**Background**

We make moulded and assembled components on our own lines and want a finished toy to fill them: a radio-controlled whale shark for swimming pools. Children from eight upwards will steer it at the surface. It must look like the animal, with a tail that sways as it swims. Our existing 2.4 GHz handset, charger and cell pack will be used.

**Goals**

- 200,000 a year, for a works cost of 8 US dollars or less with the cell, without handset, charger and packing.
- Swim at 0.5 m/s, turn on the spot, and obey the handset at 25 m.
- Run for 30 minutes at 3.7 V and 3.7 W.
- Float with its back showing, and come upright by itself from any position.
- Stop its drive when lifted out of the water.

**Constraints**

- Fit a tray 380 mm long, 170 mm wide and 85 mm high, tail straight. Mass up to 200 g.
- Cell pack: 3.7 V, 500 mAh, 32 x 20.5 x 9.3 mm, with a two-pole JST PH plug at 2.0 mm pitch. It is charged outside the toy and needs room to swell. Access must survive 300 openings without losing loose pieces.
- Chlorinated water. Electrics stay dry when the toy is held 0.5 m under.
- Anything that stands out takes a brief 20 N push. The toy may be swung by its tail at five times its weight, about 9 N.
- EN 71-1 and EN IEC 62115. The cell may be reached only with a tool, and no opening round a powered moving part may admit a 5 mm rod.

## Design

**What the pool and the child ask for**

The cell gives 0.5 Ah x 3.7 V = 1.85 Wh, which is exactly 3.7 W for half an hour. There is no power to spare for a second mechanism. The hardest structural case is 20 N on the tail fin. Applied 35 mm behind the last hinge, it acts 163 mm behind the first: 20 x 0.163 = 3.3 N m. At the fin's tip, 74 mm behind the last hinge, that grows to 20 x 0.202 = 4.0 N m.

**1. Two propellers drive, and the water wags the tail**

A powered tail would look right, but it needs a servo or crank, a moving seal and part of the power budget. One stern propeller with a rudder would need a shaft or wires through the tail. Both work against the cost aim. I use two small propellers, 65 mm apart under the pectoral fins, and let the tail hang free. Steering is by unequal thrust. At an estimated 0.2 N each, opposed propellers give 0.2 x 65 = 13 N mm for a turn on the spot.

**2. A flooded head round a small dry hull**

Sealing the whole head would enclose roughly 137 x 47 x 41 mm x 0.8 = 211 cm³. With a 200 g limit the toy would ride high, and the seal would have to follow a curved seam past gills and fins. Instead the 1.3 mm shells flood. Inside them, a hull on a flat gasket about 230 mm long keeps the board dry and serves as the air chamber. A 3 mm vent in the back lets the shell fill.

**3. Weight low, air high**

An external keel would use up tray height, so the ballast lies inside. It is a steel plate, 48 x 22 x 3.42 mm, about 28 g, in the cell lid. The hull's dome and a foam collar lie under the back. A foam block in the snout and another in segment 4 set the trim. Displacement is estimated at 195 cm³. At 175 g that leaves (195 - 175) / 195 = 10% in reserve.

**4. Direct drives in sealed capsules**

- Each 8.5 x 16 mm motor gives 0.8 mN m at 10,000 rpm from 0.5 A. The shaft seal should take under 0.1 mN m.
- A gearbox would add cost and friction. A 14 mm three-bladed propeller presses straight onto the 1 mm shaft, and the motor's own bushes carry it. The two are of opposite hand.
- With 0.4 N in all, about 2,600 mm² of frontal area under water and a drag coefficient of 1, speed is √(2 x 0.4 / (1000 x 0.0026)) = 0.55 m/s.
- The motor sits in an ABS capsule with a greased lip seal, a cemented cap and potted lead holes.

**5. Guards that pass water but not fingers**

Each guard is a slotted bowl under the fin. Two bars across its outlet stand 4.8 mm apart. Between the inner bar and the belly's bare flank about 5 mm would stay open, enough for the rod. So each guard has a lip on both sides, which narrows the remaining gaps to 4.6 mm at the outer bar and 3.6 mm at the inner one. The duct's arch clears the blade tips by 1 mm. Two spars carry each pectoral fin's bending into a 3 mm tab on the belly's ribs, and the guard props the fin from below.

**6. Seven hinges, each on a steel pin**

A single solid rubber tail would be heavy and would sag. Six hollow ABS segments and a fin turn on upright 2 mm stainless pins, between 16° and 25° each way. Each segment reaches two tongues under the points of the piece ahead, so a downward push becomes a couple between them.

- First hinge: the tongues are 34.4 mm apart, so a downward push loads each with 3,260 / 34.4 = 95 N. A sideways push lands on the stops, about 15 mm from the pin, and loads each with roughly 3,260 / 15 / 2 = 110 N.
- Sixth hinge: they are only 6.8 mm apart, so each takes 20 x 48 / 6.8 = 141 N. On a 2.2 mm tongue that is 141 / (2 x 2.2) = 32 MPa, close to what ABS bears. With the push at the fin's tip, each takes 20 x 87 / 6.8 = 256 N, or 58 MPa, which is too much.

Snap-on hinges would let the owner remove the tail, but the slim rear segments have no room for them.

**7. A hatch for every charge**

An outer cover alone would not satisfy the tool rule. Under it, a lid squeezes a 1.5 mm silicone cord into a 1.1 mm groove, 27%. Four M2 screws run in brass inserts, because threads cut in ABS would wear out, and they stay captive in the lid. Above the ballast and a 1 mm pad there is 10.3 mm of height for the 9.3 mm cell, so it can swell by 1 mm. The socket hangs on a pigtail with a 45 mm loop in the bay and lifts out with the cell.

**8. Radio, switch and water sensing**

Water blocks 2.4 GHz, so the antenna stands dry in a mast that reaches 55.8 mm above the belly datum, inside the dorsal fin. The estimated waterline is at 42 mm. The main switch is pressed through a silicone boot. Two stainless pins sense water, and the controller stops the motors without it. It also holds each motor to a mean of 0.49 A, so that the cell lasts half an hour, and stops one that takes over 0.75 A for 0.3 s, since a stall draws too little to trip a fuse.

**How the pieces are made**

- Shells, fins, guards, hull, lid, capsules and segments: injection-moulded ABS. At 200,000 a year the tools pay, and one cheap resin that cements well covers most pieces. It asks for even walls and draft. Segments need a core slide from each end.
- Propellers: moulded PP, which gives without cracking on a press fit.
- Gasket, lid seal and boot: compression-moulded silicone, with flash kept off the sealing faces.
- Hinge and sensor pins: cold-headed 304 stainless wire.
- Ballast: blanked mild steel, zinc plated. It lies in the dry bay.
- Back and nose floats: moulded closed-cell foam. Stern float and cell pad: die cut.
- Receiver board: two-layer FR4 with surface-mounted parts.
- Bought: motors, shaft seals, switch, cell, connectors, clips, grommets, inserts and 29 screws.

**Assembly and service**

1. Press sensor pins and inserts into the belly, push on the sensor clips and fit the pigtail's grommet.
2. Screw on the guard feet. Build each drive, lay it in, and pass its plug and then its grommet into the hull.
3. Screw on the pectoral fins, then the guards to them.
4. Fit boot, sleeve and board. Each lead pair reaches only its own socket.
5. Close the hull; add back and nose floats, the tail bracket and segment 1.
6. Screw on the upper shell from below. Cement the small fins and the stern float to segments 2 and 4, then pin on the rest of the tail. No wire enters it.
7. Fit seal, cell, lid and cover. Test in a tank.

The owner opens the hatch, and takes out a guard's three screws to change a propeller. The tail stays on for life.

**Check against the brief**

- Tray: met, at about 340 x 151 x 76 mm against 380 x 170 x 85 mm.
- Mass: estimated at 154 to 175 g; to be weighed.
- Cost: not costed. Bought pieces, mouldings and assembly must be added up against the 8 dollars before tools are ordered. The free tail, direct drives and common resin serve it.
- Speed, turning and 25 m range: to be tested. Speed is estimated at 0.55 m/s.
- Run time: not shown yet, as the sum at continuous full power passes by under 1%. Without a limit, two motors and the radio would take 1.015 A and fall just short, at 0.5 / 1.015 = 0.493 h. The controller therefore holds each motor to a mean of 0.49 A, at the cost of about 1% in speed: 2 x 0.49 + 0.015 = 0.995 A, and 0.5 / 0.995 = 0.503 h. That leaves almost nothing for a weak cell, so the limit is to be settled by timing full-power runs on your pack. Mixed play is to be tested.
- Back showing: to be tested. The waterline is estimated at 42 mm, and the back rises to about 56 mm.
- Righting: missed near belly up; from other positions, to be tested. Within about 15° of belly up, with the tail dead straight, the righting arm is slightly negative, and the tail can't be relied on to fall aside and start the roll. Before release, the foam and ballast must be changed until the arm is positive all the way to belly up. Their sizes and places have to be worked out together, because more steel also eats into the 10% in reserve.
- Drive stop out of water: provided; to be tested.
- Cell: fits, with 1 mm to swell. 300 openings: to be tested. The lid's screws and seal stay in place, but the cover and lid come off whole and could be lost; they need a tether, which isn't in the model yet.
- Dryness at 0.5 m and life in chlorinated water: to be tested.
- 20 N and 9 N loads: missed by the sum for 20 N at the tail fin's tip; the rest to be tested. The last hinges have little in hand even nearer the pin. The rear segments must be made deeper, to set their tongues farther apart, or be moulded in a stronger plastic.
- Tool access: met by the screwed lid. The rest of both standards is to be tested.
- 5 mm rod: to be gauged on first mouldings. The outlet is 4.8 mm wide between the bars, and narrower beside them. The inner lip stands outside the propeller's circle, but may still cost a little thrust.
- Supply plugs are rated 2 A, and both motors starting together draw about 2.2 A for an instant. Each motor's own plug is rated 1 A, and a stall draws up to 1.3 A. This stays open: the controller must ramp the motors up and cap their current, so that every plug stays within its rating.

The model printed after this text still has the foam and ballast that fail to right the toy near belly up.

design.py (build123d, millimetres) builds the pieces and their assembly, and ends with product, the parts list, where each made piece names the folder of its shop programs. Its other words: bodies: what moves as one, the first standing still; joins: how the copies of a body hold; joints: a tree, each at 0 in the pose drawn; holds_by: the pair that keeps a setting, or hand, or load; stops: copies that meet at the end of a range; cables: drawn only; order: each copy with the way it comes from, and how far; show: about six seconds of the product at work; yearly: how many are made in a year; spec: the ratings, loads, sizes and flows of such a product; turn: leaves its place by turning; drives: what moves each axis; balances: it walks, flies, swims or balances. Part 1 of 3:

FILE: design.py
"""Radio-controlled whale shark: a flooded head round a dry hull, two guarded propellers, and a free tail of six segments and a fin.

The pieces of the head are drawn in the animal's own frame: X aft from the nose, Y to its right, Z up from the belly.
"""
import math
from functools import cache
from itertools import pairwise

from build123d import *


# ---- Mouldings and screws
WALL = 1.3  # head shells
TAIL_WALL = 1.4
RIB = 1.1
DRAFT = 1.0
LEAST_DRAFT = 0.7
PLAY = 0.2  # between mouldings
SCREW_D, SMALL_SCREW_D = 2.0, 1.7
PILOT = 0.8  # pilot hole over screw diameter
BOSS_D, SMALL_BOSS_D = 4.4, 3.8
WELL_D, WELL_POST_D, WELL_FLOOR = 4.4, 6.8, 1.7  # the well that sinks a screw's head, the post round it, and the head's seat
SIDES = (1, -1)  # right, left

# ---- Body: x, half width, belly, widest line, back, fullness above and below (2 is an ellipse)
BODY = [
    (0, 21, 6, 10, 26.5, 2.2, 2.8),
    (10, 21.5, 2.5, 10, 27.5, 2.2, 2.9),
    (20, 22, 1, 9.5, 31, 2.3, 3.0),
    (40, 24, 0, 9.5, 38, 2.4, 3.1),
    (65, 26.5, 0, 9.5, 45.5, 2.4, 3.0),
    (90, 26.3, 1.5, 10.5, 52, 2.3, 2.7),
    (115, 23.7, 5.5, 13.5, 55.3, 2.2, 2.3),
    (135, 21, 10, 18.5, 55.7, 2.1, 2.1),
    (165, 17.7, 15, 25, 52.3, 2.1, 2.0),
    (190, 15, 18, 27.5, 47.3, 2.1, 2.0),
    (210, 12.5, 20.5, 29, 43.5, 2.1, 2.0),
    (235, 9.3, 23, 30, 40.5, 2.1, 2.1),
    (250, 7.4, 24.3, 30, 38.8, 2.1, 2.1),
    (275, 4.5, 25.5, 30, 35.5, 2.1, 2.1),
]
SNOUT_X, SNOUT_L = 0.5, 15
VENT_X, VENT_D = 88, 3
MOUTH_X, MOUTH_H = 15, 1
GILLS = [((61.5, 13.5), (57.5, 7)), ((66.5, 13.5), (62.5, 6.5)), ((70.5, 11), (67.5, 6))]  # ends of each slit: x, z
GILL_W = 1.2

# ---- Upright fins: z, leading edge, trailing edge, half thickness
DORSAL = [
    (48, 80, 139, 13), (52, 90, 138, 9), (55, 96, 136, 6.4), (58, 100.5, 134, 5.2), (63, 105, 133.2, 4.2),
    (69, 111, 132.4, 3.1), (73, 116.5, 130.6, 2.3), (75, 120, 128.3, 1.4), (75.8, 123, 126, 0.5),
]
DORSAL_WALL, DORSAL_HOLLOW_Z = 1.3, 71.5
SECOND_DORSAL = [
    (40, 218.8, 234.6, 1.7), (43, 219.8, 234, 1.5), (47, 222.3, 233, 1.3),
    (50, 225.3, 232.2, 1.1), (51.8, 227.8, 231.5, 0.8), (52.4, 229.2, 230.6, 0.4),
]
ANAL = [(11.8, 226.4, 228.2, 0.4), (12.5, 224.6, 229, 0.8), (15, 221.8, 230, 1.1), (19, 219.4, 231.2, 1.4), (24, 219, 232.4, 1.6)]
CAUDAL = [
    (0, 294.5, 298, 0.5), (1, 290.5, 300, 1.0), (4, 285.5, 301.3, 1.3), (8, 281.5, 301.3, 1.5), (14, 276.8, 299.3, 1.7), (21, 273.2, 296.8, 2.0),
    (25, 269.3, 296.2, 2.2), (28, 268.9, 296.6, 2.2), (32, 268.9, 299.6, 2.2), (36, 269, 304.5, 2.2), (43, 275.5, 312.8, 2.0), (52, 288, 323.5, 1.7),
    (60, 303.5, 333, 1.5), (66, 318, 339, 1.3), (70, 331, 341, 1.1), (71.8, 337.5, 339.7, 0.5),
]

# ---- Flat-bottomed fins: y, leading edge, trailing edge, underside, height of the crest and of the trailing edge
FIN_Z, FIN_PITCH, FIN_PITCH_X = 14.5, 7, 108  # the pectoral fins are pitched nose down about this line
PECTORAL = [
    (22, 78.2, 114.5, FIN_Z, 8.8, 3.8), (32, 78.8, 114, FIN_Z, 8.4, 3.8), (40, 80.4, 113, FIN_Z, 7.2, 2.6), (47, 83, 111, FIN_Z, 6, 1.6),
    (55, 87.2, 109.7, FIN_Z, 5, 1.3), (63, 93.2, 112.2, FIN_Z, 4, 1.2), (69, 99.2, 116, FIN_Z, 3.2, 1.1),
    (73, 105, 117.8, FIN_Z, 2.5, 1.1), (75, 109.8, 117, FIN_Z, 1.8, 1), (75.6, 112.6, 115.4, FIN_Z, 1.2, 0.9),
]
PECTORAL_WALL, PECTORAL_HOLLOW_Y = 1.3, 68
SPAR_X, SPAR_T = (95.3, 99.7), 1.3  # two spars carry a pectoral fin's bending into its tab
FIN_VENT_X, FIN_VENT_W = (92.3, 102.3), 2.4  # the air under a pectoral fin leaves along its roof, into the flooded head
PELVIC_Z = 18
PELVIC = [
    (7, 170.5, 184, PELVIC_Z, 2.8, 1), (13, 170.3, 183.5, PELVIC_Z, 2.8, 1), (19, 170.6, 182.3, 16.8, 2.5, 1),
    (25, 173, 181.3, 15.2, 2.1, 1), (28.3, 175.8, 180.5, 14.3, 1.6, 1), (29.4, 177.6, 179.6, 14, 1.1, 0.9),
]
PELVIC_X, PELVIC_Y, ANAL_X = 178, 12.7, 226  # middle of each tenon
PELVIC_ROOT = [(169, 12.9), (185, 8.6)]  # the fin's blunt inner edge, under the body
TENON_L, TENON_T = 7, 2.2

# ---- Tail hinges H1 to H7; each turns on a steel pin through both tongues, and they bear 20 N across or down on the tail fin
HINGE_X = [137, 171, 192.5, 212.5, 239, 252, 265]
SWING = [16, 20, 24, 24, 22, 20, 25]  # each way from straight
CURL = [8, 14.5, 18, 17.5, 13, 9.5, 8]
POINT_R = [4, 4.5, 5, 4.5, 4, 3.5, 3.5]  # the rounded point round each pivot hole
POINT_ANGLE = [45, 42, 44, 50, 40, 44, 58]  # its flanks, from the centre line
CHEEK_FROM, CHEEK_ANGLE = 0.75, [40, 40, 50, 73, 61, 63]  # where the notch behind turns forward, over the half width, and its angle there
PLAN_X, PLAN_Y = 160, 45  # reach of the plans that cut points and notches
POINT_GAP = [3, 1.5, 2, 2, 1.2, 1.2, 0.5]
TONGUE_W = [9.4, 8.6, 8, 7.4, 5.8, 5.3, 5]
TONGUE_T = [2.6, 2.5, 2.4, 2.4, 2.2, 2.2]
POINT_T = [2, 1.5, 1.4, 1.2, 1.05, 1.05, 1.05]  # the least thickness of the points over and under the tongues
NOTCH_Z = 26  # above this the first notch follows the upper shell's draft, so that shell and belly stop the tail together
STOP_X, STOP_Y, STOP_Z, STOP_T = 124, (6.4, 9.6, 12.8), (13.6, 46), 2.4  # the head's two pairs of stop walls and their buttresses
PIN_D, PIN_PLAY, PIN_HEAD_D, PIN_HEAD_T, PIN_POINT = 2, 0.25, 3, 0.6, 0.2
KNUCKLE_W, KNUCKLE_L = 5, 7  # the tail fin's root
TILLER_L, TILLER_R = 6.5, 1.2  # it reaches forward from the root, and stops on the last segment's side walls

# ---- Propeller pods
POD_Y, POD_Z = 32.5, 9.3
GUARD = [(79.3, 30, 12.6, 0), (86, 31.3, 11.8, 0), (95, POD_Y, 10.7, 0), (115.5, POD_Y, 10.7, 0)]  # x, middle, half width, bottom
GUARD_NOSE_L, GUARD_WALL, GUARD_SWEEP = 9, 1.3, 24
# intake slots: out from the pod's axis, width, top below the fin; the first squares the second's upper lip
GUARD_SLOTS = [(9.3, 3.4, 6.6), (7.8, 1.4, 1), (4.2, 2, 1), (0.4, 2, 1), (-3.4, 2, 1)]
GUARD_SLOT_X = (91, 106)  # their straight part
GUARD_SCREWS, GUARD_EAR_Z = [(95, 46.3), (104, 46.3)], 11.5
GUARD_FOOT, GUARD_FOOT_Z, GUARD_FOOT_T, GUARD_EAR_W = (97.3, 19.6), 3.4, 1.8, 4.4  # the third screw, into the belly
GRILLE_X, GRILLE_Y, GRILLE_T, GRILLE_TOP = 113, 3.1, 1.4, 17.8
OUTLET_LIP_X, OUTLET_LIP_Y = 112, 8.4  # its front, and its face out from the pod's axis
INNER_LIP_Y = 7.4  # the inner lip's face, just outside the blades' circle; its front is level with the bars'
MOTOR_D, MOTOR_L, SHAFT_D, SHAFT_L = 8.5, 16, 1, 8  # 8516 motor
MOTOR_X = 103.5  # its front face, which looks aft
CAPSULE_D, LEAD_ROOM, CAPSULE_END = 10.8, 3, 2.3
SEAL_POCKET_D, SEAL_POCKET_L, SEAL_LIP_D = 4, 1.4, 0.9  # rotary lip seal 1 x 4 x 1.4
CAP_T, CAP_PLUG = 1.1, 1
KEY_X, KEY_L, KEY_W, KEY_H = sum(SPAR_X) / 2, 2.8, 2, 1.4  # between the spars
CRADLE_X = (92.5, 102)
PROP_D, PROP_PITCH, BLADES, BLADE_T, BLADE_ARC = 14, 14, 3, 1.1, 96
HUB_D, HUB_L, HUB_BORE, BLADE_Z = 3.2, 8, 0.95, 3.6  # and the middle of the blades along the hub
PROP_X = MOTOR_X + CAPSULE_END + 0.5
THIN_WIRE_D, CELL_WIRE_D = 0.7, 1
TERMINAL_X, TERMINAL_Y, TERMINAL_Z = MOTOR_X - MOTOR_L - 0.8, 1, 2  # the motor's two solder tags, and the holes over them

# ---- Cell bay and hatch, under the belly
BAY_X, BAY_W, BAY_H, BAY_R = (31, 81), 26, 12, 3
DECK_Z, DECK_T = 7, 2.2
CELL = (32, 20.5, 9.3)  # 902030 pouch with its protection board
CELL_X = 64.5
CORD, GROOVE_W, GROOVE_H, GROOVE_OUT = 1.5, 2, 1.1, 2.1  # the lid's seal, and its groove outside the bay
NIB_D, NIB_PINCH = 1.2, 0.2  # pairs of nibs pinch each cord seal, and keep it in its groove
LID_T, LID_OUT, LID_SEAT_T, LID_EAR_W = 2.4, 3.8, 1.8, 6.2
LID_WALL_Y, LID_WALL_T, LID_WALL_H, LID_RIB_Z = 11.95, 1.3, 8, 2.6
SPIGOT_D, SPIGOT_H = 4.2, 2  # a spigot on top of each ear pilots the lid, and bears on its insert
LID_SCREW_L, LID_THREAD_L, NECK_D, KEEPER_D = 7, 3, 1.4, 1.75  # captive screws: the thread is wound once through the keeper hole, and stays behind it
INSERT_D, INSERT_BODY_D, INSERT_L, INSERT_HOLE_D = 3.2, 2.9, 4, 2.8  # M2 heat-set insert: its hole is 0.4 under its knurl
INSERT_Z = DECK_Z + SPIGOT_H
INSERT_BOSS_Z = INSERT_Z + INSERT_L + 1.8
LID_SCREWS = [(x, s * y) for x, y in ((24.3, 9), (87.7, 10.5)) for s in SIDES]
HATCH = [(14, 8.5), (30, 17.5), (90, 17.5), (94, 13.5)]  # right half of the cover's outline
COVER_FEET, COVER_RAMPS = [(18, s * 4.5) for s in SIDES], [(91.4, s * 6.3) for s in SIDES]
LATCH_X, LATCH_W, LATCH_Z, BARB, BARB_H, BARB_ANGLE = 90.7, 7, 11, 0.8, 3.3, 55
SCOOP_W, SCOOP_L, SCOOP_Z = 10, 5.5, 5.6  # lets a nail in under the cover's rear edge
TAB_W, TAB_L = 8, 2.2
PLUG_X, SOCKET, PLUG_OUT, PH_PITCH = 43.5, (5.9, 9.2, 4.5), 2.3, 2  # the cell's plug in its in-line socket; JST PH, two poles

# ---- Dry hull
HULL_WALL, FRAME_WALL = 1.6, 1.2
HULL_X = (BAY_X[0], 119.5)  # inside
ROOF_Z = DECK_Z + BAY_H + HULL_WALL
FRAME_Z, TONGUE_Z, FRAME_GAP = 22, 23.5, 0.5  # the frame's dome is an air chamber that rises to this gap under the back
GASKET_CORD, CHANNEL_W, CHANNEL_H, LIP, EAR_T = 1.8, 2.2, 1.4, 1, 1.8
HULL_SCREWS = [(x, s * 18.6) for x in (50, 76, 113) for s in SIDES]
SNOUT_SCREW, SNOUT_JOINT_Z = (12, 14), 10
WAIST_SCREW, FIN_SCREW, FIN_DOWEL_X, FIN_TAB_T, FIN_TAB_Y = (103, 19.6), (92.5, 19.6), 97.5, 3, 16
# the screws that close the head: x, y and the height of their bosses' feet
BODY_SCREWS = [(x, s * y, z) for x, y, z in ((*SNOUT_SCREW, SNOUT_JOINT_Z), (*WAIST_SCREW, FIN_Z + FIN_TAB_T)) for s in SIDES]
# each pair of leads has its grommet moulded on, and its hole passes the plug or socket at their end
LEAD_HOLE, LEAD_HOLE_D, LEAD_PITCH = (TERMINAL_X, 17.9), 5.6, 1.4  # x, z in the hull's side
SUPPLY_X, SUPPLY_HOLE_D, SUPPLY_PITCH, SUPPLY_Z = 42, 7.8, 1.6, 22  # in the bay's roof
GROMMET_SQUEEZE = 0.5

# ---- Board, switch and sensors
BOARD_X, BOARD_W, BOARD_R, BOARD_T, BOARD_Z = (53, 116), 21, 1.5, 1, 26
BOARD_NOTCH_X, BOARD_NOTCH_R = (89.7, 100), 1.5  # the motors' and the sensors' leads come up through these
SWITCH_X = 108
BOARD_SCREWS = [(56, -2), *((SWITCH_X, s * 6.2) for s in SIDES)]
SUPPLY_SOCKET, SUPPLY_SOCKET_H, SUPPLY_PIN_Y = (60.2, 4.4, 270), 6, 2.8  # JST B2B-PH-K: x, y and turn of its pin row, which lies off centre
# Molex PicoBlade, two poles at 1.25 mm: x, y and turn of each socket's pin row
BOARD_SOCKETS = {"right": (85.5, 7.5, 270), "left": (85.5, -7.5, 270), "sensor": (113.3, 0, 90)}
POLE_PITCH, HEADER_L, HEADER_Y, HEADER_H, MATED_H = 1.25, 4.25, (-1.15, 2.05), 4.2, 5.3
BUTTON, BUTTON_R, BUTTON_Z = (9, 5.4), 1.5, 4.3
FINGER_WELL, FINGER_WELL_R = (14, 12.6), 4
BOOT_Z, BOOT_T, BOOT_RIM, BOOT_SQUEEZE, BOOT_WEB, BOOT_RISE = 9.2, 1.8, 1.9, 0.4, 0.65, 1.4
SLEEVE_Z, SLEEVE_T, SLEEVE_SCREWS = BOOT_Z + BOOT_T - BOOT_SQUEEZE, 2.4, [(SWITCH_X, s * 10.7) for s in SIDES]
SWITCH_BODY, PLUNGER, PLUNGER_HEAD, SWITCH_LIP, SWITCH_TRAVEL = (7, 7, 7), (3, 2, 5), (4.4, 4.4, 1.5), 1, 2
STEM, STEM_Z, STEM_WALL, STEM_SOCKET = (3.6, 2.4), BUTTON_Z + 1.5, 0.95, 2.5
DIMPLE_D, DIMPLE_H = 1.4, 0.6  # in the stem's tip: it keeps the gate's stub off the boot
SENSOR_X, SENSOR_Y, SENSOR_Z, SENSOR_D, SENSOR_L = 98.6, 10.8, 4, 1.5, 10.5
SENSOR_PROFILE = [
    (0, -0.9), (1.2, -0.9), (1.45, -0.6), (1.45, 0),
    (SENSOR_D / 2, 0), (SENSOR_D / 2, SENSOR_L - 0.3), (SENSOR_D / 2 - 0.2, SENSOR_L), (0, SENSOR_L),
]
CLIP_D, CLIP_GRIP, CLIP_SLIT, CLIP_L = 2, 4, 0.5, 3.5  # the contact on each sensor pin, and its crimp barrel
ANTENNA_X, MAST_D, MAST_BORE, MAST_Z = 103, 4.2, 2, 55.8
BRACKET_SCREWS, BRACKET_W, BRACKET_T = [(109.5, 0), (116.3, 0)], 11, 2.4

# ---- Trim: it floats nose up, with its back and antenna out of the water and its pectoral fins about level; the keel rights it, but not yet from near belly up.
# The stern float carries the tail, and the nose float keeps the tail fin down in the water, so that the free tail lies in a loose S at rest.
BALLAST, BALLAST_R, BALLAST_Z, TRAY_WALL = (48, 22, 3.42), 2.5, 4.3, 1.2  # a steel plate in the cell lid
BALLAST_X = (BAY_X[1] - 0.7 - BALLAST[0], BAY_X[1] - 0.7)
BALLAST_TOP = BALLAST_Z + BALLAST[2]
PAD, PAD_R, PAD_X = (33, 22, 1), 1, CELL_X - 0.4
CELL_Z = BALLAST_TOP + PAD[2]
FLOAT_Z, FLOAT_GAP, FLOAT_RIB_X = 31.5, 0.3, (63, 88, 108)  # the back float stands on ribs of the frame
BACK_FLOAT_TOP = [(58, 35), (62, 36.3), (80, 40.5), (100, 42), (118, 41), (121, 45.5), (134.5, 45.5)]  # x, z
BACK_FLOAT_PLAN = [(58, 26), (114, 26), (119, 16.4), (123.5, 13.5), (129, 12), (134.5, 7)]  # right half
STERN_FLOAT, FLOAT_T, FLOAT_R = [(214.5, 8.5), (235, 5.3)], 11, 2  # right half of its outline
NOSE_FLOAT_X, NOSE_FLOAT_Z, NOSE_FLOAT_DRAFT = (15, 27.8), INSERT_BOSS_Z - 2, 3


def slope(degrees):
    return math.tan(math.radians(degrees))


def curve(rows):
    """A smooth function of the first column that passes through the other columns and never overshoots them."""
    rates = [[(v - u) / (b[0] - a[0]) for u, v in zip(a[1:], b[1:])] for a, b in pairwise(rows)]
    ways = [rates[0], *([2 * p * q / (p + q) if p * q > 0 else 0 for p, q in zip(a, b)] for a, b in pairwise(rates)), rates[-1]]

    def at(x):
        k = sum(x > row[0] for row in rows[1:-1])
        h = rows[k + 1][0] - rows[k][0]
        t = (x - rows[k][0]) / h
        return [(1 + 2 * t) * (1 - t) ** 2 * a + t * (1 - t) ** 2 * h * p + t * t * (3 - 2 * t) * b + t * t * (t - 1) * h * q
                for a, b, p, q in zip(rows[k][1:], rows[k + 1][1:], ways[k], ways[k + 1])]

    return at


def stations(start, end, count, sizes):
    """Places from start to end at even steps along the outline that sizes(x) gives."""
    fine = [start + (end - start) * (1 - math.cos(math.pi * k / 400)) / 2 for k in range(401)]
    run = [0]
    for a, b in pairwise(fine):
        run.append(run[-1] + math.hypot(b - a, max(abs(v - u) for u, v in zip(sizes(a), sizes(b)))))
    along = curve(list(zip(run, fine)))
    return [along(run[-1] * k / (count - 1))[0] for k in range(count)]


def blunt(x, start, length):
    """How much of its full size a round nose has reached at x."""
    return (1 - max(1 - (x - start) / length, 0) ** 2.2) ** (1 / 2.2)


def arch(x, y, half, base, high, full):
    """Half an oval across X, over its base line or under it, leaning in from the base for draft."""
    lean, step, points = slope(1.5) * abs(high), math.pi / 12, []
    for k in range(13):
        c, s = math.cos(k * step), abs(math.sin(k * step))
        r = (abs(c) ** full + s**full) ** (-1 / full)
        points.append(Vector(x, y + (half - lean * r * s) * r * c, base + high * r * s))
    return Edge.make_spline(points, [Vector(0, -lean, way * high) * step for way in SIDES], parameters=list(range(13)), scale=False)


def closed(edge, past=0):
    """An arch closed by its base line, or by a skirt that runs so far past it in Z."""
    corners = [edge @ 1, *((edge @ end) + Vector(0, 0, past) for end in (1, 0) if past), edge @ 0]
    return Wire([edge, *(Edge.make_line(a, b) for a, b in pairwise(corners))])


body_line = curve(BODY)


def girth(x, wall=0):
    """The body at x, so far under its skin: half width, belly, widest line, back, fullness above and below."""
    half, low, mid, top, above, below = body_line(x)
    inset = [wall * math.hypot(1, b - a) for a, b in zip(body_line(x - 0.5), body_line(x + 0.5))]
    nose = blunt(x, SNOUT_X + wall, SNOUT_L - wall)
    return (half - inset[0]) * nose, mid + (low + inset[1] - mid) * nose, mid, mid + (top - inset[3] - mid) * nose, above, below


def skin_z(x, y, side, wall=0):
    """Height of the back (side 1) or of the belly (side -1) at x, y."""
    half, low, mid, top, above, below = girth(x, wall)
    z, full = (top, above) if side > 0 else (low, below)
    return mid + (z - mid) * (1 - abs(y / half) ** full) ** (1 / full)


@cache
def head(side, wall=0, past=0):
    """The head above (side 1) or below (side -1) its widest line; with a wall, the room inside, open past the rim."""
    sections = []
    for x in stations(SNOUT_X + wall + 0.1, HINGE_X[0] + 7 + wall, 34, lambda x: girth(x, wall)[:4]):
        half, low, mid, top, above, below = girth(x, wall)
        base = mid - side * 0.5 * (wall > 0)
        sections.append(closed(arch(x, 0, half, base, (top if side > 0 else low) - base, above if side > 0 else below), -side * past))
    return Solid.make_loft(sections)


@cache
def trunk(k, wall=0):
    """The stretch of tail from which the segment behind hinge k is cut; with a wall, the room inside."""
    start, end, sections = HINGE_X[k] - 17 - wall, HINGE_X[k + 1] + 6 + wall, []
    for i in range(8):
        x = start + (end - start) * i / 7
        half, low, mid, top, above, below = girth(x, wall)
        sections.append(Wire([arch(x, 0, half, mid, top - mid, above), arch(x, 0, half, mid, low - mid, below)]))
    return Solid.make_loft(sections)


def upright_fin(rows, count, wall=0, top=None, full=2.2):
    """A fin on the centre plane; with a wall, the room inside it up to top."""
    line, sections = curve(rows), []
    upright = Plane(origin=(0, 0, 0), x_dir=(0, 0, 1), z_dir=(0, 1, 0))
    for z in stations(rows[0][0] - wall / 2, top or rows[-1][0], count, line):
        lead, trail, thick = (size + way * wall * math.hypot(1, b - a) for size, way, a, b in zip(line(z), (1, -1, -1), line(z - 0.5), line(z + 0.5)))
        sections.append(upright * Wire([arch(z, (lead + trail) / 2, (trail - lead) / 2, 0, side * thick, full) for side in SIDES]))
    return Solid.make_loft(sections)


def fin_z(x):
    """Height of the pectoral fins' underside."""
    return FIN_Z + (x - FIN_PITCH_X) * slope(FIN_PITCH)


def fin_plane(above=0):
    return Plane((FIN_PITCH_X, 0, FIN_Z + above), z_dir=(-slope(FIN_PITCH), 0, 1))


def wing_section(y, lead, trail, base, crest, tail, pitch):
    """A fin's section with a round leading edge, a cambered top and a flat underside."""
    nose, run = 0.36 * (trail - lead), 0.64 * (trail - lead) - slope(3) * tail
    front = [(lead + nose * (1 - math.cos(a)), base + crest * math.sin(a) ** 0.8) for a in (math.pi / 2 * (k / 6) ** 1.2 for k in range(7))]
    rear = [(lead + nose + run * u, base + crest - (crest - tail) * u**2.4) for u in (0.25, 0.5, 0.75, 1)]
    *points, heel = [Vector(x, y, z + (x - FIN_PITCH_X) * slope(pitch)) for x, z in [*front, *rear, (trail, base)]]
    top = Edge.make_spline(points, parameters=[0, 0.5, 1.2, 2, 3, 4.1, 5.3, 7, 8.7, 10.4, 12.1])
    return Wire([top, Edge.make_line(top @ 1, heel), Edge.make_line(heel, top @ 0)])


def wing(rows, count, pitch=0, wall=0, tip=None):
    """A right-hand fin; with a wall, the hollow in its underside out to tip."""
    line, sections = curve(rows), []
    for y in stations(rows[0][0] + wall, tip or rows[-1][0], count, line):
        lead, trail, base, crest, tail = line(y)
        drop = wall / 3
        sections.append(wing_section(y, lead + 1.5 * wall, trail - wall, base - drop, crest - wall + drop, max(tail - wall, 0.2 * wall) + drop, pitch))
    return Solid.make_loft(sections)


guard_line = curve(GUARD)


@cache
def pod(wall=0, past=0):
    """The right guard's bowl; with a wall, the room inside, open at the top and the rear."""

    def sizes(x):
        y, half, low = guard_line(x)
        base, nose = fin_z(x) + wall / 3, blunt(x, GUARD[0][0] + wall, GUARD_NOSE_L - wall)
        return y, (half - wall) * nose, base, (low + wall - base) * nose

    return Solid.make_loft([closed(arch(x, *sizes(x), 2.2), past) for x in stations(GUARD[0][0] + wall + 0.08, GUARD[-1][0] + wall, 22, sizes)])


def block(x, y, z):
    """A box between two values of each of x, y and z."""
    return Solid.make_box(*(abs(b - a) for a, b in (x, y, z)), Plane((min(x), min(y), min(z))))


def post(x, y, foot, top, d, draft=LEAST_DRAFT):
    """A round post or core pin, d across at its free end top, thicker toward its foot."""
    way = math.copysign(1, top - foot)
    return Solid.make_cone(d / 2 + slope(draft) * abs(top - foot), d / 2, abs(top - foot), Plane((x, y, foot), z_dir=(0, 0, way)))


def pilot(x, y, mouth, end, screw_d):
    """A blind hole for a thread-forming screw, with a lead-in."""
    way = math.copysign(1, end - mouth)
    return post(x, y, mouth, end, PILOT * screw_d - 2 * slope(0.5) * abs(end - mouth), 0.5) + post(x, y, mouth - way * 0.1, mouth + way * 0.4, 0.7 * screw_d, 40)


def rib(x, y, foot, top, draft=0.6):
    """A drafted rib that measures x by y at its free edge top."""
    more = slope(draft) * abs(top - foot)
    rims = [Wire.make_polygon([(min(x) - m, min(y) - m, z), (max(x) + m, min(y) - m, z), (max(x) + m, max(y) + m, z), (min(x) - m, max(y) + m, z)])
            for z, m in ((foot, more), (top, 0))]
    return Solid.make_loft(rims, ruled=True)


def around(middle, size):
    return middle - size / 2, middle + size / 2


def rounded_plan(x, width, radius, out=0):
    """A rectangle with round corners on the centre line, grown by out."""
    with BuildSketch() as plan:
        with Locations((sum(x) / 2, 0)):
            RectangleRounded(x[1] - x[0] + 2 * out, width + 2 * out, radius + out)
    return plan.sketch


def bay_plan(out=0):
    return rounded_plan(BAY_X, BAY_W, BAY_R, out)


def hull_plan(out=0):
    return rounded_plan(HULL_X, BAY_W, BAY_R, out)


def button_plan():
    return rounded_plan(around(SWITCH_X, BUTTON[0]), BUTTON[1], BUTTON_R)


def well_plan(out=0):
    return rounded_plan(around(SWITCH_X, FINGER_WELL[0]), FINGER_WELL[1], FINGER_WELL_R, out)


def ballast_plan(out=0):
    return rounded_plan(BALLAST_X, BALLAST[1], BALLAST_R, out)


def nibs(ends, out, cord, floor, top):
    """Pairs of nibs in a cord's groove, which runs so far outside the plan of the bay or hull."""
    reach = (cord - NIB_PINCH + NIB_D) / 2
    along_sides = [(ends[0] + (ends[1] - ends[0]) * k / 6, s * (BAY_W / 2 + out + way * reach)) for k in (1, 3, 5) for s in SIDES for way in SIDES]
    across_ends = [(x - s * (out + way * reach), 0) for x, s in zip(ends, SIDES) for way in SIDES]
    return [post(x, y, floor, top, NIB_D) for x, y in along_sides + across_ends]


def hatch_plan(out=0):
    with BuildSketch() as plan:
        Polygon(*[(x, -y) for x, y in HATCH], *HATCH[::-1], align=None)
        fillet(plan.vertices(), 4)
        if out:
            offset(amount=out)
    return plan.sketch


def recess_plan(out=0):
    """The belly's recess for the cover, whose latch presses it aft: the gap there is 0.1."""
    return Pos(-PLAY, 0) * hatch_plan(PLAY + out)


def prism(plan, start, end, draft=0):
    """A plan that is true at height start, drawn to end and narrowing by the draft."""
    with BuildPart() as solid:
        extrude(Pos(0, 0, start) * plan, abs(end - start), dir=(0, 0, math.copysign(1, end - start)), taper=draft)
    return solid.part


def point_plan(k):
    """What lies ahead of hinge k: a wedge with a round point."""
    apex = HINGE_X[k] + POINT_R[k] / math.sin(math.radians(POINT_ANGLE[k]))
    flank = [(apex - PLAN_Y / slope(POINT_ANGLE[k]), PLAN_Y), (apex - PLAN_X, PLAN_Y)]
    with BuildSketch() as plan:
        Polygon((apex, 0), *flank, *[(x, -y) for x, y in flank[::-1]], align=None)
        fillet(plan.vertices().sort_by(Axis.X)[-1], POINT_R[k])
    return plan.sketch


def notch_plan(k):
    """The notch behind hinge k. Its shoulders meet the point's flanks at full swing; its cheeks reach forward and nest inside the piece ahead."""
    angle, half = POINT_ANGLE[k] + SWING[k], girth(HINGE_X[k])[0]
    apex, knee = HINGE_X[k] + POINT_R[k] / math.sin(math.radians(angle)), CHEEK_FROM * half
    shoulder = apex - knee / slope(angle)
    flank = [(shoulder, knee), (shoulder - (PLAN_Y - knee) / slope(CHEEK_ANGLE[k]), PLAN_Y), (apex - PLAN_X, PLAN_Y)]
    with BuildSketch() as plan:
        Polygon((apex, 0), *flank, *[(x, -y) for x, y in flank[::-1]], align=None)
        fillet(plan.vertices().filter_by(lambda v: abs(abs(v.Y) - knee) < 0.01), half / 3)
        with Locations((HINGE_X[k], 0)):
            Circle(POINT_R[k] + POINT_GAP[k])
    return plan.sketch


def notch_room(k, low=-5, high=75):
    if k > 0:
        return prism(notch_plan(k), low, high)
    return prism(notch_plan(k), NOTCH_Z, low) + prism(notch_plan(k), NOTCH_Z, high, LEAST_DRAFT)


def seat_z(k, side):
    """The upper (side 1) or lower (side -1) face that the tongue of hinge k turns against."""
    if (k, side) == (0, 1):
        return round(skin_z(HINGE_X[0], BRACKET_W / 2, 1, WALL) - 0.3 - BRACKET_T, 1)
    return round(skin_z(HINGE_X[k] + 2, TONGUE_W[k] / 2 + 1.3, side) - side * POINT_T[k], 1)


def lengthwise(*frames):
    """A bar along X through rectangles (x, half width, z0, z1)."""
    return Solid.make_loft([Wire.make_polygon([(x, -b, min(z)), (x, b, min(z)), (x, b, max(z)), (x, -b, max(z))]) for x, b, *z in frames], ruled=True)


def spine(k, side):
    """The thickening along a segment's roof or floor, which runs out forward as its tongue."""
    front, rear, rise = HINGE_X[k], HINGE_X[k + 1], slope(LEAST_DRAFT)
    under = seat_z(k, side) - side * (PLAY + TONGUE_T[k])
    root, seat = front + POINT_R[k] + POINT_GAP[k], rear - TONGUE_W[k + 1] / 2 - 1.5
    level = side * min(side * under - rise * (seat - front), side * seat_z(k + 1, side) - 0.3)
    line = [(front - 45, under + side * 45 * rise), (root, under - side * rise * (root - front)),
            (seat, level), (rear + 12, level - side * rise * (rear + 12 - seat))]
    bar = lengthwise(*[(x, TONGUE_W[k] / 2 + rise * (x - front), z, 30 + side * 45) for x, z in line])
    if (k, side) != (0, 1):
        return bar
    # the first segment's roof is cored out over its tongue
    floor, half = seat_z(k, side) - PLAY - 0.05, TONGUE_W[k] / 2 - RIB
    return bar - lengthwise(*[(x, half - rise * (x - root), floor + rise * (x - root), 80) for x in (front - 46, seat - 1.5)])


def tongue_room(k):
    """The room between the two seats of hinge k, in which the tongues swing."""
    x, b, rise = HINGE_X[k], TONGUE_W[k] / 2, slope(LEAST_DRAFT)
    frames = [(-b - 0.8, max(b + 0.5, TONGUE_W[max(k - 1, 0)] / 2 + 0.45)), (9, b + 2.15)]
    return lengthwise(*[(x + d, half, seat_z(k, -1) - rise * d, seat_z(k, 1) + rise * d) for d, half in frames])


def on_pivot(k, d, low=-5, high=75):
    return Solid.make_cylinder(d / 2, high - low, Plane((HINGE_X[k], 0, low)))


def pin_ends(k):
    """Heights of a hinge pin's point and of its head's seat, both sunk under the skin; the first head lies on the tail bracket, under the upper shell."""
    x = HINGE_X[k] + PIN_HEAD_D / 2
    seat = skin_z(x, 0, 1) - PIN_HEAD_T - 0.3 if k > 0 else seat_z(0, 1) + BRACKET_T
    return round(skin_z(x, 0, -1) + 0.1, 1), round(seat, 1)


def pivot_hole(k):
    """The holes in the two points ahead of hinge k; a pin's head sinks into the upper one, and its knurl grips the lower."""
    return on_pivot(k, PIN_D - 0.015) + on_pivot(k, PIN_D + PLAY, 30) + on_pivot(k, PIN_HEAD_D + PLAY, pin_ends(k)[1])


def gill_slits(side):
    with BuildPart() as slits:
        with BuildSketch(Plane.XZ.offset(-side * 21)):
            for top, foot in GILLS:
                SlotCenterPoint(((top[0] + foot[0]) / 2, (top[1] + foot[1]) / 2), top, GILL_W)
        extrude(amount=-side * 12)
    return slits.part


def fin_window(more=0):
    """The notch in both sides of the upper shell through which the pectoral fins come out."""
    lead, trail, base, crest, tail = curve(PECTORAL)(24)
    gap = PLAY + more
    top = wing_section(-40, lead - gap, trail + gap, base, crest + gap, tail + gap, FIN_PITCH).edges().sort_by(SortBy.LENGTH)[-1]
    a, b = sorted((top @ 0, top @ 1), key=lambda p: p.X)
    corners = [b, Vector(b.X + 0.6, -40, 4), Vector(a.X - 0.3, -40, 4), a]
    return Solid.extrude(Face(Wire([top, *(Edge.make_line(p, q) for p, q in pairwise(corners))])), (0, 80, 0))


def head_point(side):
    """The head's rear edge, drafted away from the seam."""
    return prism(point_plan(0), *((8, 80) if side > 0 else (30, -10)), LEAST_DRAFT)


def tail_stops(foot, top):
    """Buttressed walls along the head's rear edge, on which the first segment's shoulders land at full swing."""
    with BuildPart() as stops:
        add([rib((STOP_X, HINGE_X[0]), (s * STOP_Y[0], s * STOP_Y[-1]), foot, top) for s in SIDES])
        add(prism(Pos(-STOP_T, 0) * point_plan(0), top, foot, LEAST_DRAFT), mode=Mode.SUBTRACT)
        add([rib((STOP_X, HINGE_X[0]), around(s * y, RIB), foot, top) for y in STOP_Y[1:] for s in SIDES])
    return stops.part


# ---- Head
def make_upper_shell():
    with BuildPart() as bosses:
        # each is tied to the side wall
        for x, y, z in BODY_SCREWS:
            add([post(x, y, 50, z, BOSS_D, 0.6), rib(around(x, RIB), (y, math.copysign(30, y)), 50, z + 6)])
        add(tail_stops(60, STOP_Z[1]))
        add(head(1, WALL / 2), mode=Mode.INTERSECT)
    with BuildPart() as shell:
        add([head(1), upright_fin(DORSAL, 20)])
        add([head(1, WALL), upright_fin(DORSAL, 14, DORSAL_WALL, DORSAL_HOLLOW_Z)], mode=Mode.SUBTRACT)
        add([fin_window(), *map(gill_slits, SIDES), post(VENT_X, 0, 60, 45, VENT_D - 0.1)], mode=Mode.SUBTRACT)
        add(bosses.part)
        add(head_point(1), mode=Mode.INTERSECT)
        add([pilot(x, y, z, z + 11, SCREW_D) for x, y, z in BODY_SCREWS], mode=Mode.SUBTRACT)
    return shell.part


def tab_notch():
    """The gap in the hatch's front wall that the cover's tab goes through."""
    x = HATCH[0][0]
    return rib((x - TAB_L - 1.5, x + 1), around(0, TAB_W + 2 * PLAY), 16, skin_z(x - TAB_L, 0, -1) + 1.2)


def lead_hole(side):
    """A grommet's hole in the hull's side, with its lead-in."""
    mouth = Plane((LEAD_HOLE[0], side * (BAY_W / 2 + HULL_WALL - 0.6), LEAD_HOLE[1]), z_dir=(0, side, 0))
    r = LEAD_HOLE_D / 2
    return Solid.make_cylinder(r, 3, mouth.offset(-1.9)) + Solid.make_cone(r, r + 0.3, 0.5, mouth) + Solid.make_cylinder(r + 0.3, 28, mouth.offset(0.5))


def finger_scoop():
    x = HATCH[-1][0]
    with BuildPart() as scoop:
        with BuildSketch(Plane.XZ):
            Polygon((x - 1, -2), (x + SCOOP_L + 4, -2), (x + SCOOP_L - 3.4, SCOOP_Z), (x - 1, SCOOP_Z), align=None)
        extrude(amount=SCOOP_W, both=True)
        add(rib((x - 2, x + SCOOP_L + 1), around(0, SCOOP_W), -3, SCOOP_Z + 1, 2), mode=Mode.INTERSECT)
    return scoop.part


def make_belly():
    foot, tongue = -2, HULL_WALL / 2 - 0.1
    with BuildPart() as inside:
        # walls of the bay and of the dry well behind it, and the tongue that presses the gasket
        add(prism(hull_plan(HULL_WALL - 0.1), ROOF_Z, foot, -0.6))
        add(prism(hull_plan(2 * tongue), ROOF_Z, TONGUE_Z) - prism(hull_plan(), ROOF_Z, TONGUE_Z))
        add(prism(rounded_plan((BAY_X[1] + HULL_WALL - 0.2, HULL_X[1]), BAY_W, BAY_R), ROOF_Z, foot, 0.6), mode=Mode.SUBTRACT)
        add(prism(recess_plan(HULL_WALL - 0.2), DECK_Z + DECK_T, foot, -DRAFT))
        # housings for the latch, the finger scoop, the supply's grommet and the switch boot
        add(rib((LATCH_X - 3.2, HATCH[-1][0] + HULL_WALL - 0.3), around(0, LATCH_W + 4.2), DECK_Z + 1, LATCH_Z + BARB_H + 2))
        add(rib((HATCH[-1][0], HATCH[-1][0] + SCOOP_L + 2), around(0, SCOOP_W + 2 * WALL), foot, SCOOP_Z + WALL))
        add(post(SUPPLY_X, 0, ROOF_Z - 1, SUPPLY_Z, SUPPLY_HOLE_D + 2 * WALL))
        add(prism(well_plan(BOOT_RIM + PLAY + 1), SLEEVE_Z, foot, -0.6))
        # posts and bosses
        for x, y in LID_SCREWS:
            add(post(x, y, DECK_Z + 1, INSERT_BOSS_Z, 2 * INSERT_D))
        for x, y in SLEEVE_SCREWS:
            add(rib(around(x, SMALL_BOSS_D), (y - math.copysign(2, y), math.copysign(BAY_W / 2 + 0.5, y)), foot, SLEEVE_Z))
        for x, y in HULL_SCREWS:
            add([post(x, y, foot, FRAME_Z, BOSS_D, 0.6), rib(around(x, RIB), (math.copysign(BAY_W / 2 + 0.7, y), y), foot, ROOF_Z - 0.5)])
        add(post(*BOARD_SCREWS[0], ROOF_Z - 1, BOARD_Z, SMALL_BOSS_D, 0.6))
        for s in SIDES:
            add(post(SNOUT_SCREW[0], s * SNOUT_SCREW[1], foot, SNOUT_JOINT_Z + 1.2, WELL_POST_D))
            add([post(WAIST_SCREW[0], s * WAIST_SCREW[1], foot, FIN_Z, WELL_POST_D), post(FIN_SCREW[0], s * FIN_SCREW[1], foot, FIN_Z, BOSS_D)])
            add(rib((FIN_SCREW[0], WAIST_SCREW[0]), around(s * FIN_SCREW[1], 1.9), foot, FIN_Z - 0.3))
            add(rib((FIN_SCREW[0], WAIST_SCREW[0]), around(s * GUARD_FOOT[1], SMALL_BOSS_D - 0.2), foot, GUARD_FOOT_Z + 6.2))
            add(post(FIN_DOWEL_X, s * FIN_SCREW[1], FIN_Z - 0.5, FIN_Z + FIN_TAB_T - 0.8, 1.5, 2))
            # a fin's spars lie on two ribs from the hull to the rim, which bear on both sides of its screws
            add([rib(around(x, SPAR_T), (s * (BAY_W / 2 + 0.7), s * (girth(x)[0] - 1.1)), foot, FIN_Z) for x in SPAR_X])
            add([post(SENSOR_X, s * SENSOR_Y, foot, SENSOR_Z + 6, BOSS_D), rib(around(SENSOR_X, BOSS_D - 0.4), (s * SENSOR_Y, s * (BAY_W / 2 + 0.5)), foot, SENSOR_Z + 5.8)])
        add([post(HINGE_X[0], 0, foot, seat_z(0, -1), TONGUE_W[0] + 0.6), tail_stops(foot, STOP_Z[0])])
        add(head(-1, WALL / 2, 30), mode=Mode.INTERSECT)
    with BuildPart() as belly:
        add(head(-1))
        add(head(-1, WALL), mode=Mode.SUBTRACT)
        add(inside.part)
        add([post(GUARD_FOOT[0], s * GUARD_FOOT[1], GUARD_FOOT_Z + 2.2, GUARD_FOOT_Z, SMALL_BOSS_D - 0.4) for s in SIDES])
        add(head_point(-1), mode=Mode.INTERSECT)
        add([block((-1, MOUTH_X), (-30, 30), (girth(MOUTH_X / 2)[2] - MOUTH_H, 15)) - head(-1, WALL + 0.3, 30), *map(gill_slits, SIDES)], mode=Mode.SUBTRACT)
        # hatch recess with its finger scoop, cell bay, seal groove, and the pockets for the cover's latch and tab
        add([prism(recess_plan(), DECK_Z, foot, -DRAFT), finger_scoop()], mode=Mode.SUBTRACT)
        add(prism(bay_plan(), DECK_Z, DECK_Z + BAY_H, 0.6), mode=Mode.SUBTRACT)
        add(prism(bay_plan(GROOVE_OUT + GROOVE_W / 2) - bay_plan(GROOVE_OUT - GROOVE_W / 2), DECK_Z, DECK_Z + GROOVE_H), mode=Mode.SUBTRACT)
        add(nibs(BAY_X, GROOVE_OUT, CORD, DECK_Z + GROOVE_H + 0.3, DECK_Z + 0.1))
        add([rib((LATCH_X - 1.9, HATCH[-1][0] - 0.3), around(0, LATCH_W + 1.4), DECK_Z - 1, LATCH_Z + BARB_H + 0.6), tab_notch()], mode=Mode.SUBTRACT)
        # the rib that the cell lies against, and the hole for the supply's grommet
        add(rib((CELL_X - CELL[0] / 2 - 0.3 - RIB, CELL_X - CELL[0] / 2 - 0.3), (-8, -2), DECK_Z + BAY_H + 0.5, BALLAST_TOP + 4))
        add([post(SUPPLY_X, 0, SUPPLY_Z, DECK_Z + BAY_H - 0.5, SUPPLY_HOLE_D - 0.05),
             post(SUPPLY_X, 0, SUPPLY_Z + 0.1, SUPPLY_Z - 0.6, SUPPLY_HOLE_D - 0.1, 30)], mode=Mode.SUBTRACT)
        # the main switch's finger well, and the seat of its boot
        add([prism(well_plan(), BOOT_Z, foot, -DRAFT), prism(well_plan(BOOT_RIM + PLAY), BOOT_Z, SLEEVE_Z + 0.1)], mode=Mode.SUBTRACT)
        # holes
        for x, y in LID_SCREWS:
            add([post(x, y, DECK_Z, INSERT_Z, SPIGOT_D + 0.3), post(x, y, DECK_Z, INSERT_Z + INSERT_L + 0.8, INSERT_HOLE_D, 0.5)], mode=Mode.SUBTRACT)
        add([pilot(x, y, FRAME_Z, FRAME_Z - 10, SCREW_D) for x, y in HULL_SCREWS], mode=Mode.SUBTRACT)
        add(pilot(*BOARD_SCREWS[0], BOARD_Z, BOARD_Z - 5.7, SMALL_SCREW_D), mode=Mode.SUBTRACT)
        add([pilot(x, y, SLEEVE_Z, SLEEVE_Z - 4.2, SMALL_SCREW_D) for x, y in SLEEVE_SCREWS], mode=Mode.SUBTRACT)
        for x, y, z in BODY_SCREWS:
            add([post(x, y, foot, min(z, FIN_Z) - WELL_FLOOR, WELL_D),
                 post(x, y, z - 5, z + 1, SCREW_D + 0.2),
                 post(x, y, z + 2, z, BOSS_D + PLAY, 5)], mode=Mode.SUBTRACT)
        for s in SIDES:
            add([pilot(FIN_SCREW[0], s * FIN_SCREW[1], FIN_Z, FIN_Z - 6, SCREW_D), lead_hole(s)], mode=Mode.SUBTRACT)
            add(pilot(GUARD_FOOT[0], s * GUARD_FOOT[1], GUARD_FOOT_Z, GUARD_FOOT_Z + 5, SMALL_SCREW_D), mode=Mode.SUBTRACT)
            # a sensor pin's well, its bore, and the cup for its sealant
            add([post(SENSOR_X, s * SENSOR_Y, foot, SENSOR_Z, 3.2),
                 Solid.make_cylinder(SENSOR_D / 2 - 0.0075, 9, Plane((SENSOR_X, s * SENSOR_Y, SENSOR_Z - 1))),
                 post(SENSOR_X, s * SENSOR_Y, SENSOR_Z + 7, SENSOR_Z + 4.5, SENSOR_D + 1)], mode=Mode.SUBTRACT)
        add([pivot_hole(0), tongue_room(0) & block((120, 150), (-9, 9), (0, 20))], mode=Mode.SUBTRACT)
    return belly.part


CHANNEL_OUT = HULL_WALL / 2 - 0.1  # middle of the gasket, outside the hull's inner face
CHANNEL_Z = TONGUE_Z + CHANNEL_H
FLANGE_OUT, FLANGE_Z = CHANNEL_OUT + CHANNEL_W / 2 + LIP + 0.1, CHANNEL_Z + HULL_WALL
DOME_OUT = CHANNEL_OUT - CHANNEL_W / 2 - LIP + FRAME_WALL
BRACKET_Z = seat_z(0, 1)


def frame_dome(wall=0):
    """The frame's walls and arched roof, flat under the tail bracket; from outside or so far under the surface."""
    with BuildPart() as dome:
        add(prism(hull_plan(DOME_OUT - wall), FRAME_Z - wall, BRACKET_Z - wall, 0.6))
        add(head(1, WALL + FRAME_GAP + wall), mode=Mode.INTERSECT)
    return dome.part


def make_frame():
    """The inner hull's top half; its mast keeps the antenna dry and above the water, and is the tail bracket's dowel"""
    roof = BRACKET_Z - FRAME_WALL
    with BuildPart() as frame:
        add(frame_dome())
        add(prism(hull_plan(FLANGE_OUT), FRAME_Z, FLANGE_Z, DRAFT))
        with BuildSketch(Plane.XY.offset(FRAME_Z)):
            with Locations(*[(x, y - math.copysign(1, y)) for x, y in HULL_SCREWS]):
                SlotOverall(BOSS_D + 2.2, BOSS_D + 0.2, rotation=90)
        extrude(amount=EAR_T)
        add([rib(around(x, RIB), around(0, BAY_W + 2 * FLANGE_OUT - 0.6), FLANGE_Z - 0.5, FLOAT_Z) for x in FLOAT_RIB_X])
        add(frame_dome(FRAME_WALL), mode=Mode.SUBTRACT)
        add([post(x, y, roof + 0.5, BRACKET_Z - 7.5, BOSS_D) for x, y in BRACKET_SCREWS])
        add([post(ANTENNA_X, 0, roof + 0.5, MAST_Z, MAST_D), post(ANTENNA_X, 0, roof + 0.5, roof - 2, MAST_D + 2)])
        # a funnel leads the antenna into the mast
        add([post(ANTENNA_X, 0, roof - 2, MAST_Z - 1.1, MAST_BORE), post(ANTENNA_X, 0, roof - 2.1, roof, MAST_BORE, 35)], mode=Mode.SUBTRACT)
        add(prism(hull_plan(CHANNEL_OUT + CHANNEL_W / 2) - hull_plan(CHANNEL_OUT - CHANNEL_W / 2), FRAME_Z, CHANNEL_Z), mode=Mode.SUBTRACT)
        add(nibs(HULL_X, CHANNEL_OUT, GASKET_CORD, CHANNEL_Z + 0.3, TONGUE_Z + 0.1))
        add([pilot(x, y, BRACKET_Z, BRACKET_Z - 6.4, SCREW_D) for x, y in BRACKET_SCREWS], mode=Mode.SUBTRACT)
        with Locations(*[(x, y, FRAME_Z + EAR_T) for x, y in HULL_SCREWS]):
            Hole(SCREW_D / 2 + 0.1, EAR_T)
    return frame.part


def cord_ring(plan, d):
    with BuildPart() as ring:
        path = plan.face().outer_wire()
        with BuildSketch(Plane(path @ 0, z_dir=path % 0)):
            Circle(d / 2)
        sweep(path=path)
    return ring.part


def make_hull_gasket():
    """Round cord of 30 Shore A in the frame's channel, squeezed 22%"""
    return cord_ring(hull_plan(CHANNEL_OUT), GASKET_CORD)


def make_lid_seal():
    """Soft silicone, 30 Shore A: squeezed 27%, and kept in the belly's groove by its nibs"""
    return cord_ring(bay_plan(GROOVE_OUT), CORD)

def make_lid():
    face = DECK_Z - LID_T
    with BuildPart() as lid:
        with BuildSketch(Plane.XY.offset(face)):
            add(bay_plan(LID_OUT))
            with Locations(*[(x + math.copysign(1.5, CELL_X - x), y) for x, y in LID_SCREWS]):
                SlotOverall(LID_EAR_W + 3, LID_EAR_W)
            with Locations((LATCH_X - 4, 0)):
                Rectangle(8, LATCH_W)
        extrude(amount=LID_T)
        # the ballast's tray, crossed ribs outside, and the ledge that the cover's latch catches
        add(prism(ballast_plan(0.1 + TRAY_WALL), face, BALLAST_Z - TRAY_WALL, DRAFT))
        with BuildSketch(Plane.XY.offset(face)):
            for s in SIDES:
                SlotCenterPoint((sum(BAY_X) / 2, 0), (BAY_X[1] - 1, s * 9), RIB)
        extrude(amount=LID_RIB_Z - face)
        # two walls stand in the bay: they centre the cell, and keep the lid from bowing off its seal
        add([rib((BAY_X[0] + BAY_R, BAY_X[1] - BAY_R), around(s * LID_WALL_Y, LID_WALL_T), DECK_Z, DECK_Z + LID_WALL_H) for s in SIDES])
        add(prism(ballast_plan(0.1), BALLAST_Z, BALLAST_TOP, -LEAST_DRAFT), mode=Mode.SUBTRACT)
        add(block((LATCH_X - 1.5, LATCH_X), around(0, LATCH_W), (DECK_Z, LATCH_Z)))
        # a loosened screw's thread draws back into its spigot, and stops above the keeper hole
        add([post(x, y, DECK_Z, INSERT_Z, SPIGOT_D) for x, y in LID_SCREWS])
        with Locations(*[Pos(x, y, face) * Rot(180, 0, 0) for x, y in LID_SCREWS]):
            CounterBoreHole(KEEPER_D / 2, WELL_D / 2, LID_T - LID_SEAT_T, LID_T)
        add([post(x, y, INSERT_Z, INSERT_Z - LID_THREAD_L, SCREW_D + 0.2) for x, y in LID_SCREWS], mode=Mode.SUBTRACT)
    return lid.part


BARB_Z = LATCH_Z + (BARB + 0.05) / slope(BARB_ANGLE)


def latch_window():
    return rib((LATCH_X - 1.6, LATCH_X - 0.05), around(0, LATCH_W), -2, DECK_Z - 2)


def make_cover():
    front, rear, arm = HATCH[0][0], HATCH[-1][0], LATCH_X + 0.05
    shelf = skin_z(front - TAB_L, 0, -1) + 1.3
    with BuildPart() as inside:
        add([post(x, y, -2, DECK_Z, 2.2) for x, y in COVER_FEET])
        # the rear feet are ramps that lead the cover forward into its recess as it shuts
        for x, y in COVER_RAMPS:
            with BuildSketch(Plane.XZ.offset(-y)):
                Polygon((x - 0.1, 0), (rear - 0.15, 0), (rear - 0.15, skin_z(rear, y, -1) + WALL), (x + 1, DECK_Z), (x, DECK_Z), align=None)
            extrude(amount=RIB / 2, both=True)
        with BuildSketch(Plane.XZ):
            # tab at the front; latch at the rear, its barb sloped both ways so that a nail in the scoop pulls it open with about 15 N
            Polygon((front + 0.1, -2), (front + 2, -2), (front + 1.8, shelf + 1.2), (front - TAB_L + 0.5, shelf + 1.2),
                    (front - TAB_L, shelf + 0.7), (front - TAB_L, shelf), (front + 0.15, shelf), align=None)
        extrude(amount=TAB_W / 2, both=True)
        with BuildSketch(Plane.XZ):
            Polygon((arm, -2), (arm + 1.3, -2), (arm + 1, LATCH_Z + BARB_H), (arm + 0.2, LATCH_Z + BARB_H),
                    (LATCH_X - BARB, BARB_Z + 0.3), (LATCH_X - BARB, BARB_Z), (arm, LATCH_Z), align=None)
        extrude(amount=LATCH_W / 2 - 0.3, both=True)
        add(head(-1, WALL / 2, 30), mode=Mode.INTERSECT)
    with BuildPart() as cover:
        add(head(-1))
        add(head(-1, WALL), mode=Mode.SUBTRACT)
        add(prism(hatch_plan(), -1, DECK_Z + 1, DRAFT), mode=Mode.INTERSECT)
        add(inside.part)
        add(latch_window(), mode=Mode.SUBTRACT)
    return cover.part


def make_bracket():
    """Carries the upper hole of the first hinge"""
    with BuildPart() as bracket:
        with BuildSketch(Plane.XY.offset(BRACKET_Z)):
            with Locations((ANTENNA_X, 0), (HINGE_X[0], 0)):
                Circle(POINT_R[0])
            flank = [(ANTENNA_X, POINT_R[0]), (BRACKET_SCREWS[1][0], BRACKET_W / 2), (HULL_X[1] + 4, BRACKET_W / 2), (HINGE_X[0], POINT_R[0])]
            Polygon(*[(x, -y) for x, y in flank], *flank[::-1], align=None)
        extrude(amount=BRACKET_T)
        with Locations((HINGE_X[0], 0, BRACKET_Z)):
            Hole((PIN_D + PLAY) / 2)
        with Locations((ANTENNA_X, 0, BRACKET_Z)):
            Hole(MAST_D / 2 + 0.15)
        with Locations(*[(x, y, BRACKET_Z) for x, y in BRACKET_SCREWS]):
            Hole(SCREW_D / 2 + 0.1)
    return bracket.part


def make_back_float():
    """A collar of closed-cell foam round the frame's dome, high under the back"""
    with BuildPart() as foam:
        with BuildSketch() as plan:
            Polygon(*[(x, -y) for x, y in BACK_FLOAT_PLAN], *BACK_FLOAT_PLAN[::-1], align=None)
        add(prism(plan.sketch, FLOAT_Z, 50, DRAFT))
        with BuildSketch(Plane.XZ):
            Polygon((20, 0), (140, 0), (140, BACK_FLOAT_TOP[-1][1]), *BACK_FLOAT_TOP[::-1], (20, BACK_FLOAT_TOP[0][1]), align=None)
        extrude(amount=30, both=True, mode=Mode.INTERSECT)
        add(head(1, WALL + FLOAT_GAP), mode=Mode.INTERSECT)
        add(prism(hull_plan(DOME_OUT), FLOAT_Z - 1, 60, 0.6), mode=Mode.SUBTRACT)
        # notches for the upper shell's waist bosses
        x, y = WAIST_SCREW
        add([rib(around(x, BOSS_D + 1), (s * (y - BOSS_D / 2 - 0.4), s * 30), 50, FLOAT_Z - 1, 0.6) for s in SIDES], mode=Mode.SUBTRACT)
    return foam.part


def nose_float_notches(more=0):
    """They seat the nose float on the bosses of the two front inserts."""
    r = INSERT_D + PLAY + more
    return [rib((x - r, HULL_X[0]), around(y, 2 * r), NOSE_FLOAT_Z - 1, INSERT_BOSS_Z + more, NOSE_FLOAT_DRAFT) for x, y in LID_SCREWS[:2]]


def nose_float_blank():
    with BuildSketch() as plan:
        with Locations((sum(NOSE_FLOAT_X) / 2, 0)):
            Rectangle(NOSE_FLOAT_X[1] - NOSE_FLOAT_X[0], PLAN_Y)
    return prism(plan.sketch, NOSE_FLOAT_Z, FLOAT_Z + 3, NOSE_FLOAT_DRAFT)


def make_nose_float():
    """Closed-cell foam in the flooded snout, ahead of the hull"""
    with BuildPart() as foam:
        add(nose_float_blank())
        add(head(1, WALL + FLOAT_GAP), mode=Mode.INTERSECT)
        add(nose_float_notches(), mode=Mode.SUBTRACT)
    return foam.part


def make_stern_float():
    """Closed-cell foam on the fourth segment's floor"""
    with BuildPart() as foam:
        with BuildSketch() as plan:
            Polygon(*[(x, -y) for x, y in STERN_FLOAT], *STERN_FLOAT[::-1], align=None)
            fillet(plan.vertices(), FLOAT_R)
        extrude(amount=FLOAT_T)
    return foam.part


def make_ballast():
    """The keel: it lies in the lid's tray, dry, under the cell"""
    with BuildPart() as plate:
        with BuildSketch():
            add(ballast_plan())
        extrude(amount=BALLAST[2])
    return plate.part


def make_cell_pad():
    """Self-adhesive foam that keeps the cell's pouch off the steel; the room over the cell lets it swell"""
    with BuildPart() as pad:
        with BuildSketch():
            RectangleRounded(*PAD[:2], PAD_R)
        extrude(amount=PAD[2])
    return pad.part


# ---- Pectoral fins and propeller drives
def along_pod(x, d):
    """A cylinder on the right propeller's axis."""
    return Solid.make_cylinder(d / 2, x[1] - x[0], Plane((x[0], POD_Y, POD_Z), z_dir=(1, 0, 0)))


def handed(part, side):
    with BuildPart() as piece:
        add(part)
        if side < 0:
            mirror(about=Plane.XZ, mode=Mode.REPLACE)
    return piece.part


def lead_notch(more=0):
    root = PECTORAL[0][0]
    return rib(around(TERMINAL_X, 2.6 + 2 * more), (root - 1 - 100 * more, root + 3), 9, LEAD_HOLE[1] + 0.6 + more, 1)


def fin_vents():
    """Notches in a pectoral fin's root, over its tab and under the upper shell's edge."""
    root = PECTORAL[0][0]
    return [rib(around(x, FIN_VENT_W), (root - 1, root + PECTORAL_WALL + 0.6), 25, FIN_Z + FIN_TAB_T) for x in FIN_VENT_X]


def fin_seat(more=0):
    """The flat under a pectoral fin's spars, where they lie on the belly's ribs."""
    return rib((SPAR_X[0] - 1.2 - more, SPAR_X[1] + 1.2 + more), (FIN_TAB_Y, PECTORAL[0][0] + 3.6 + more), 9, FIN_Z + more)
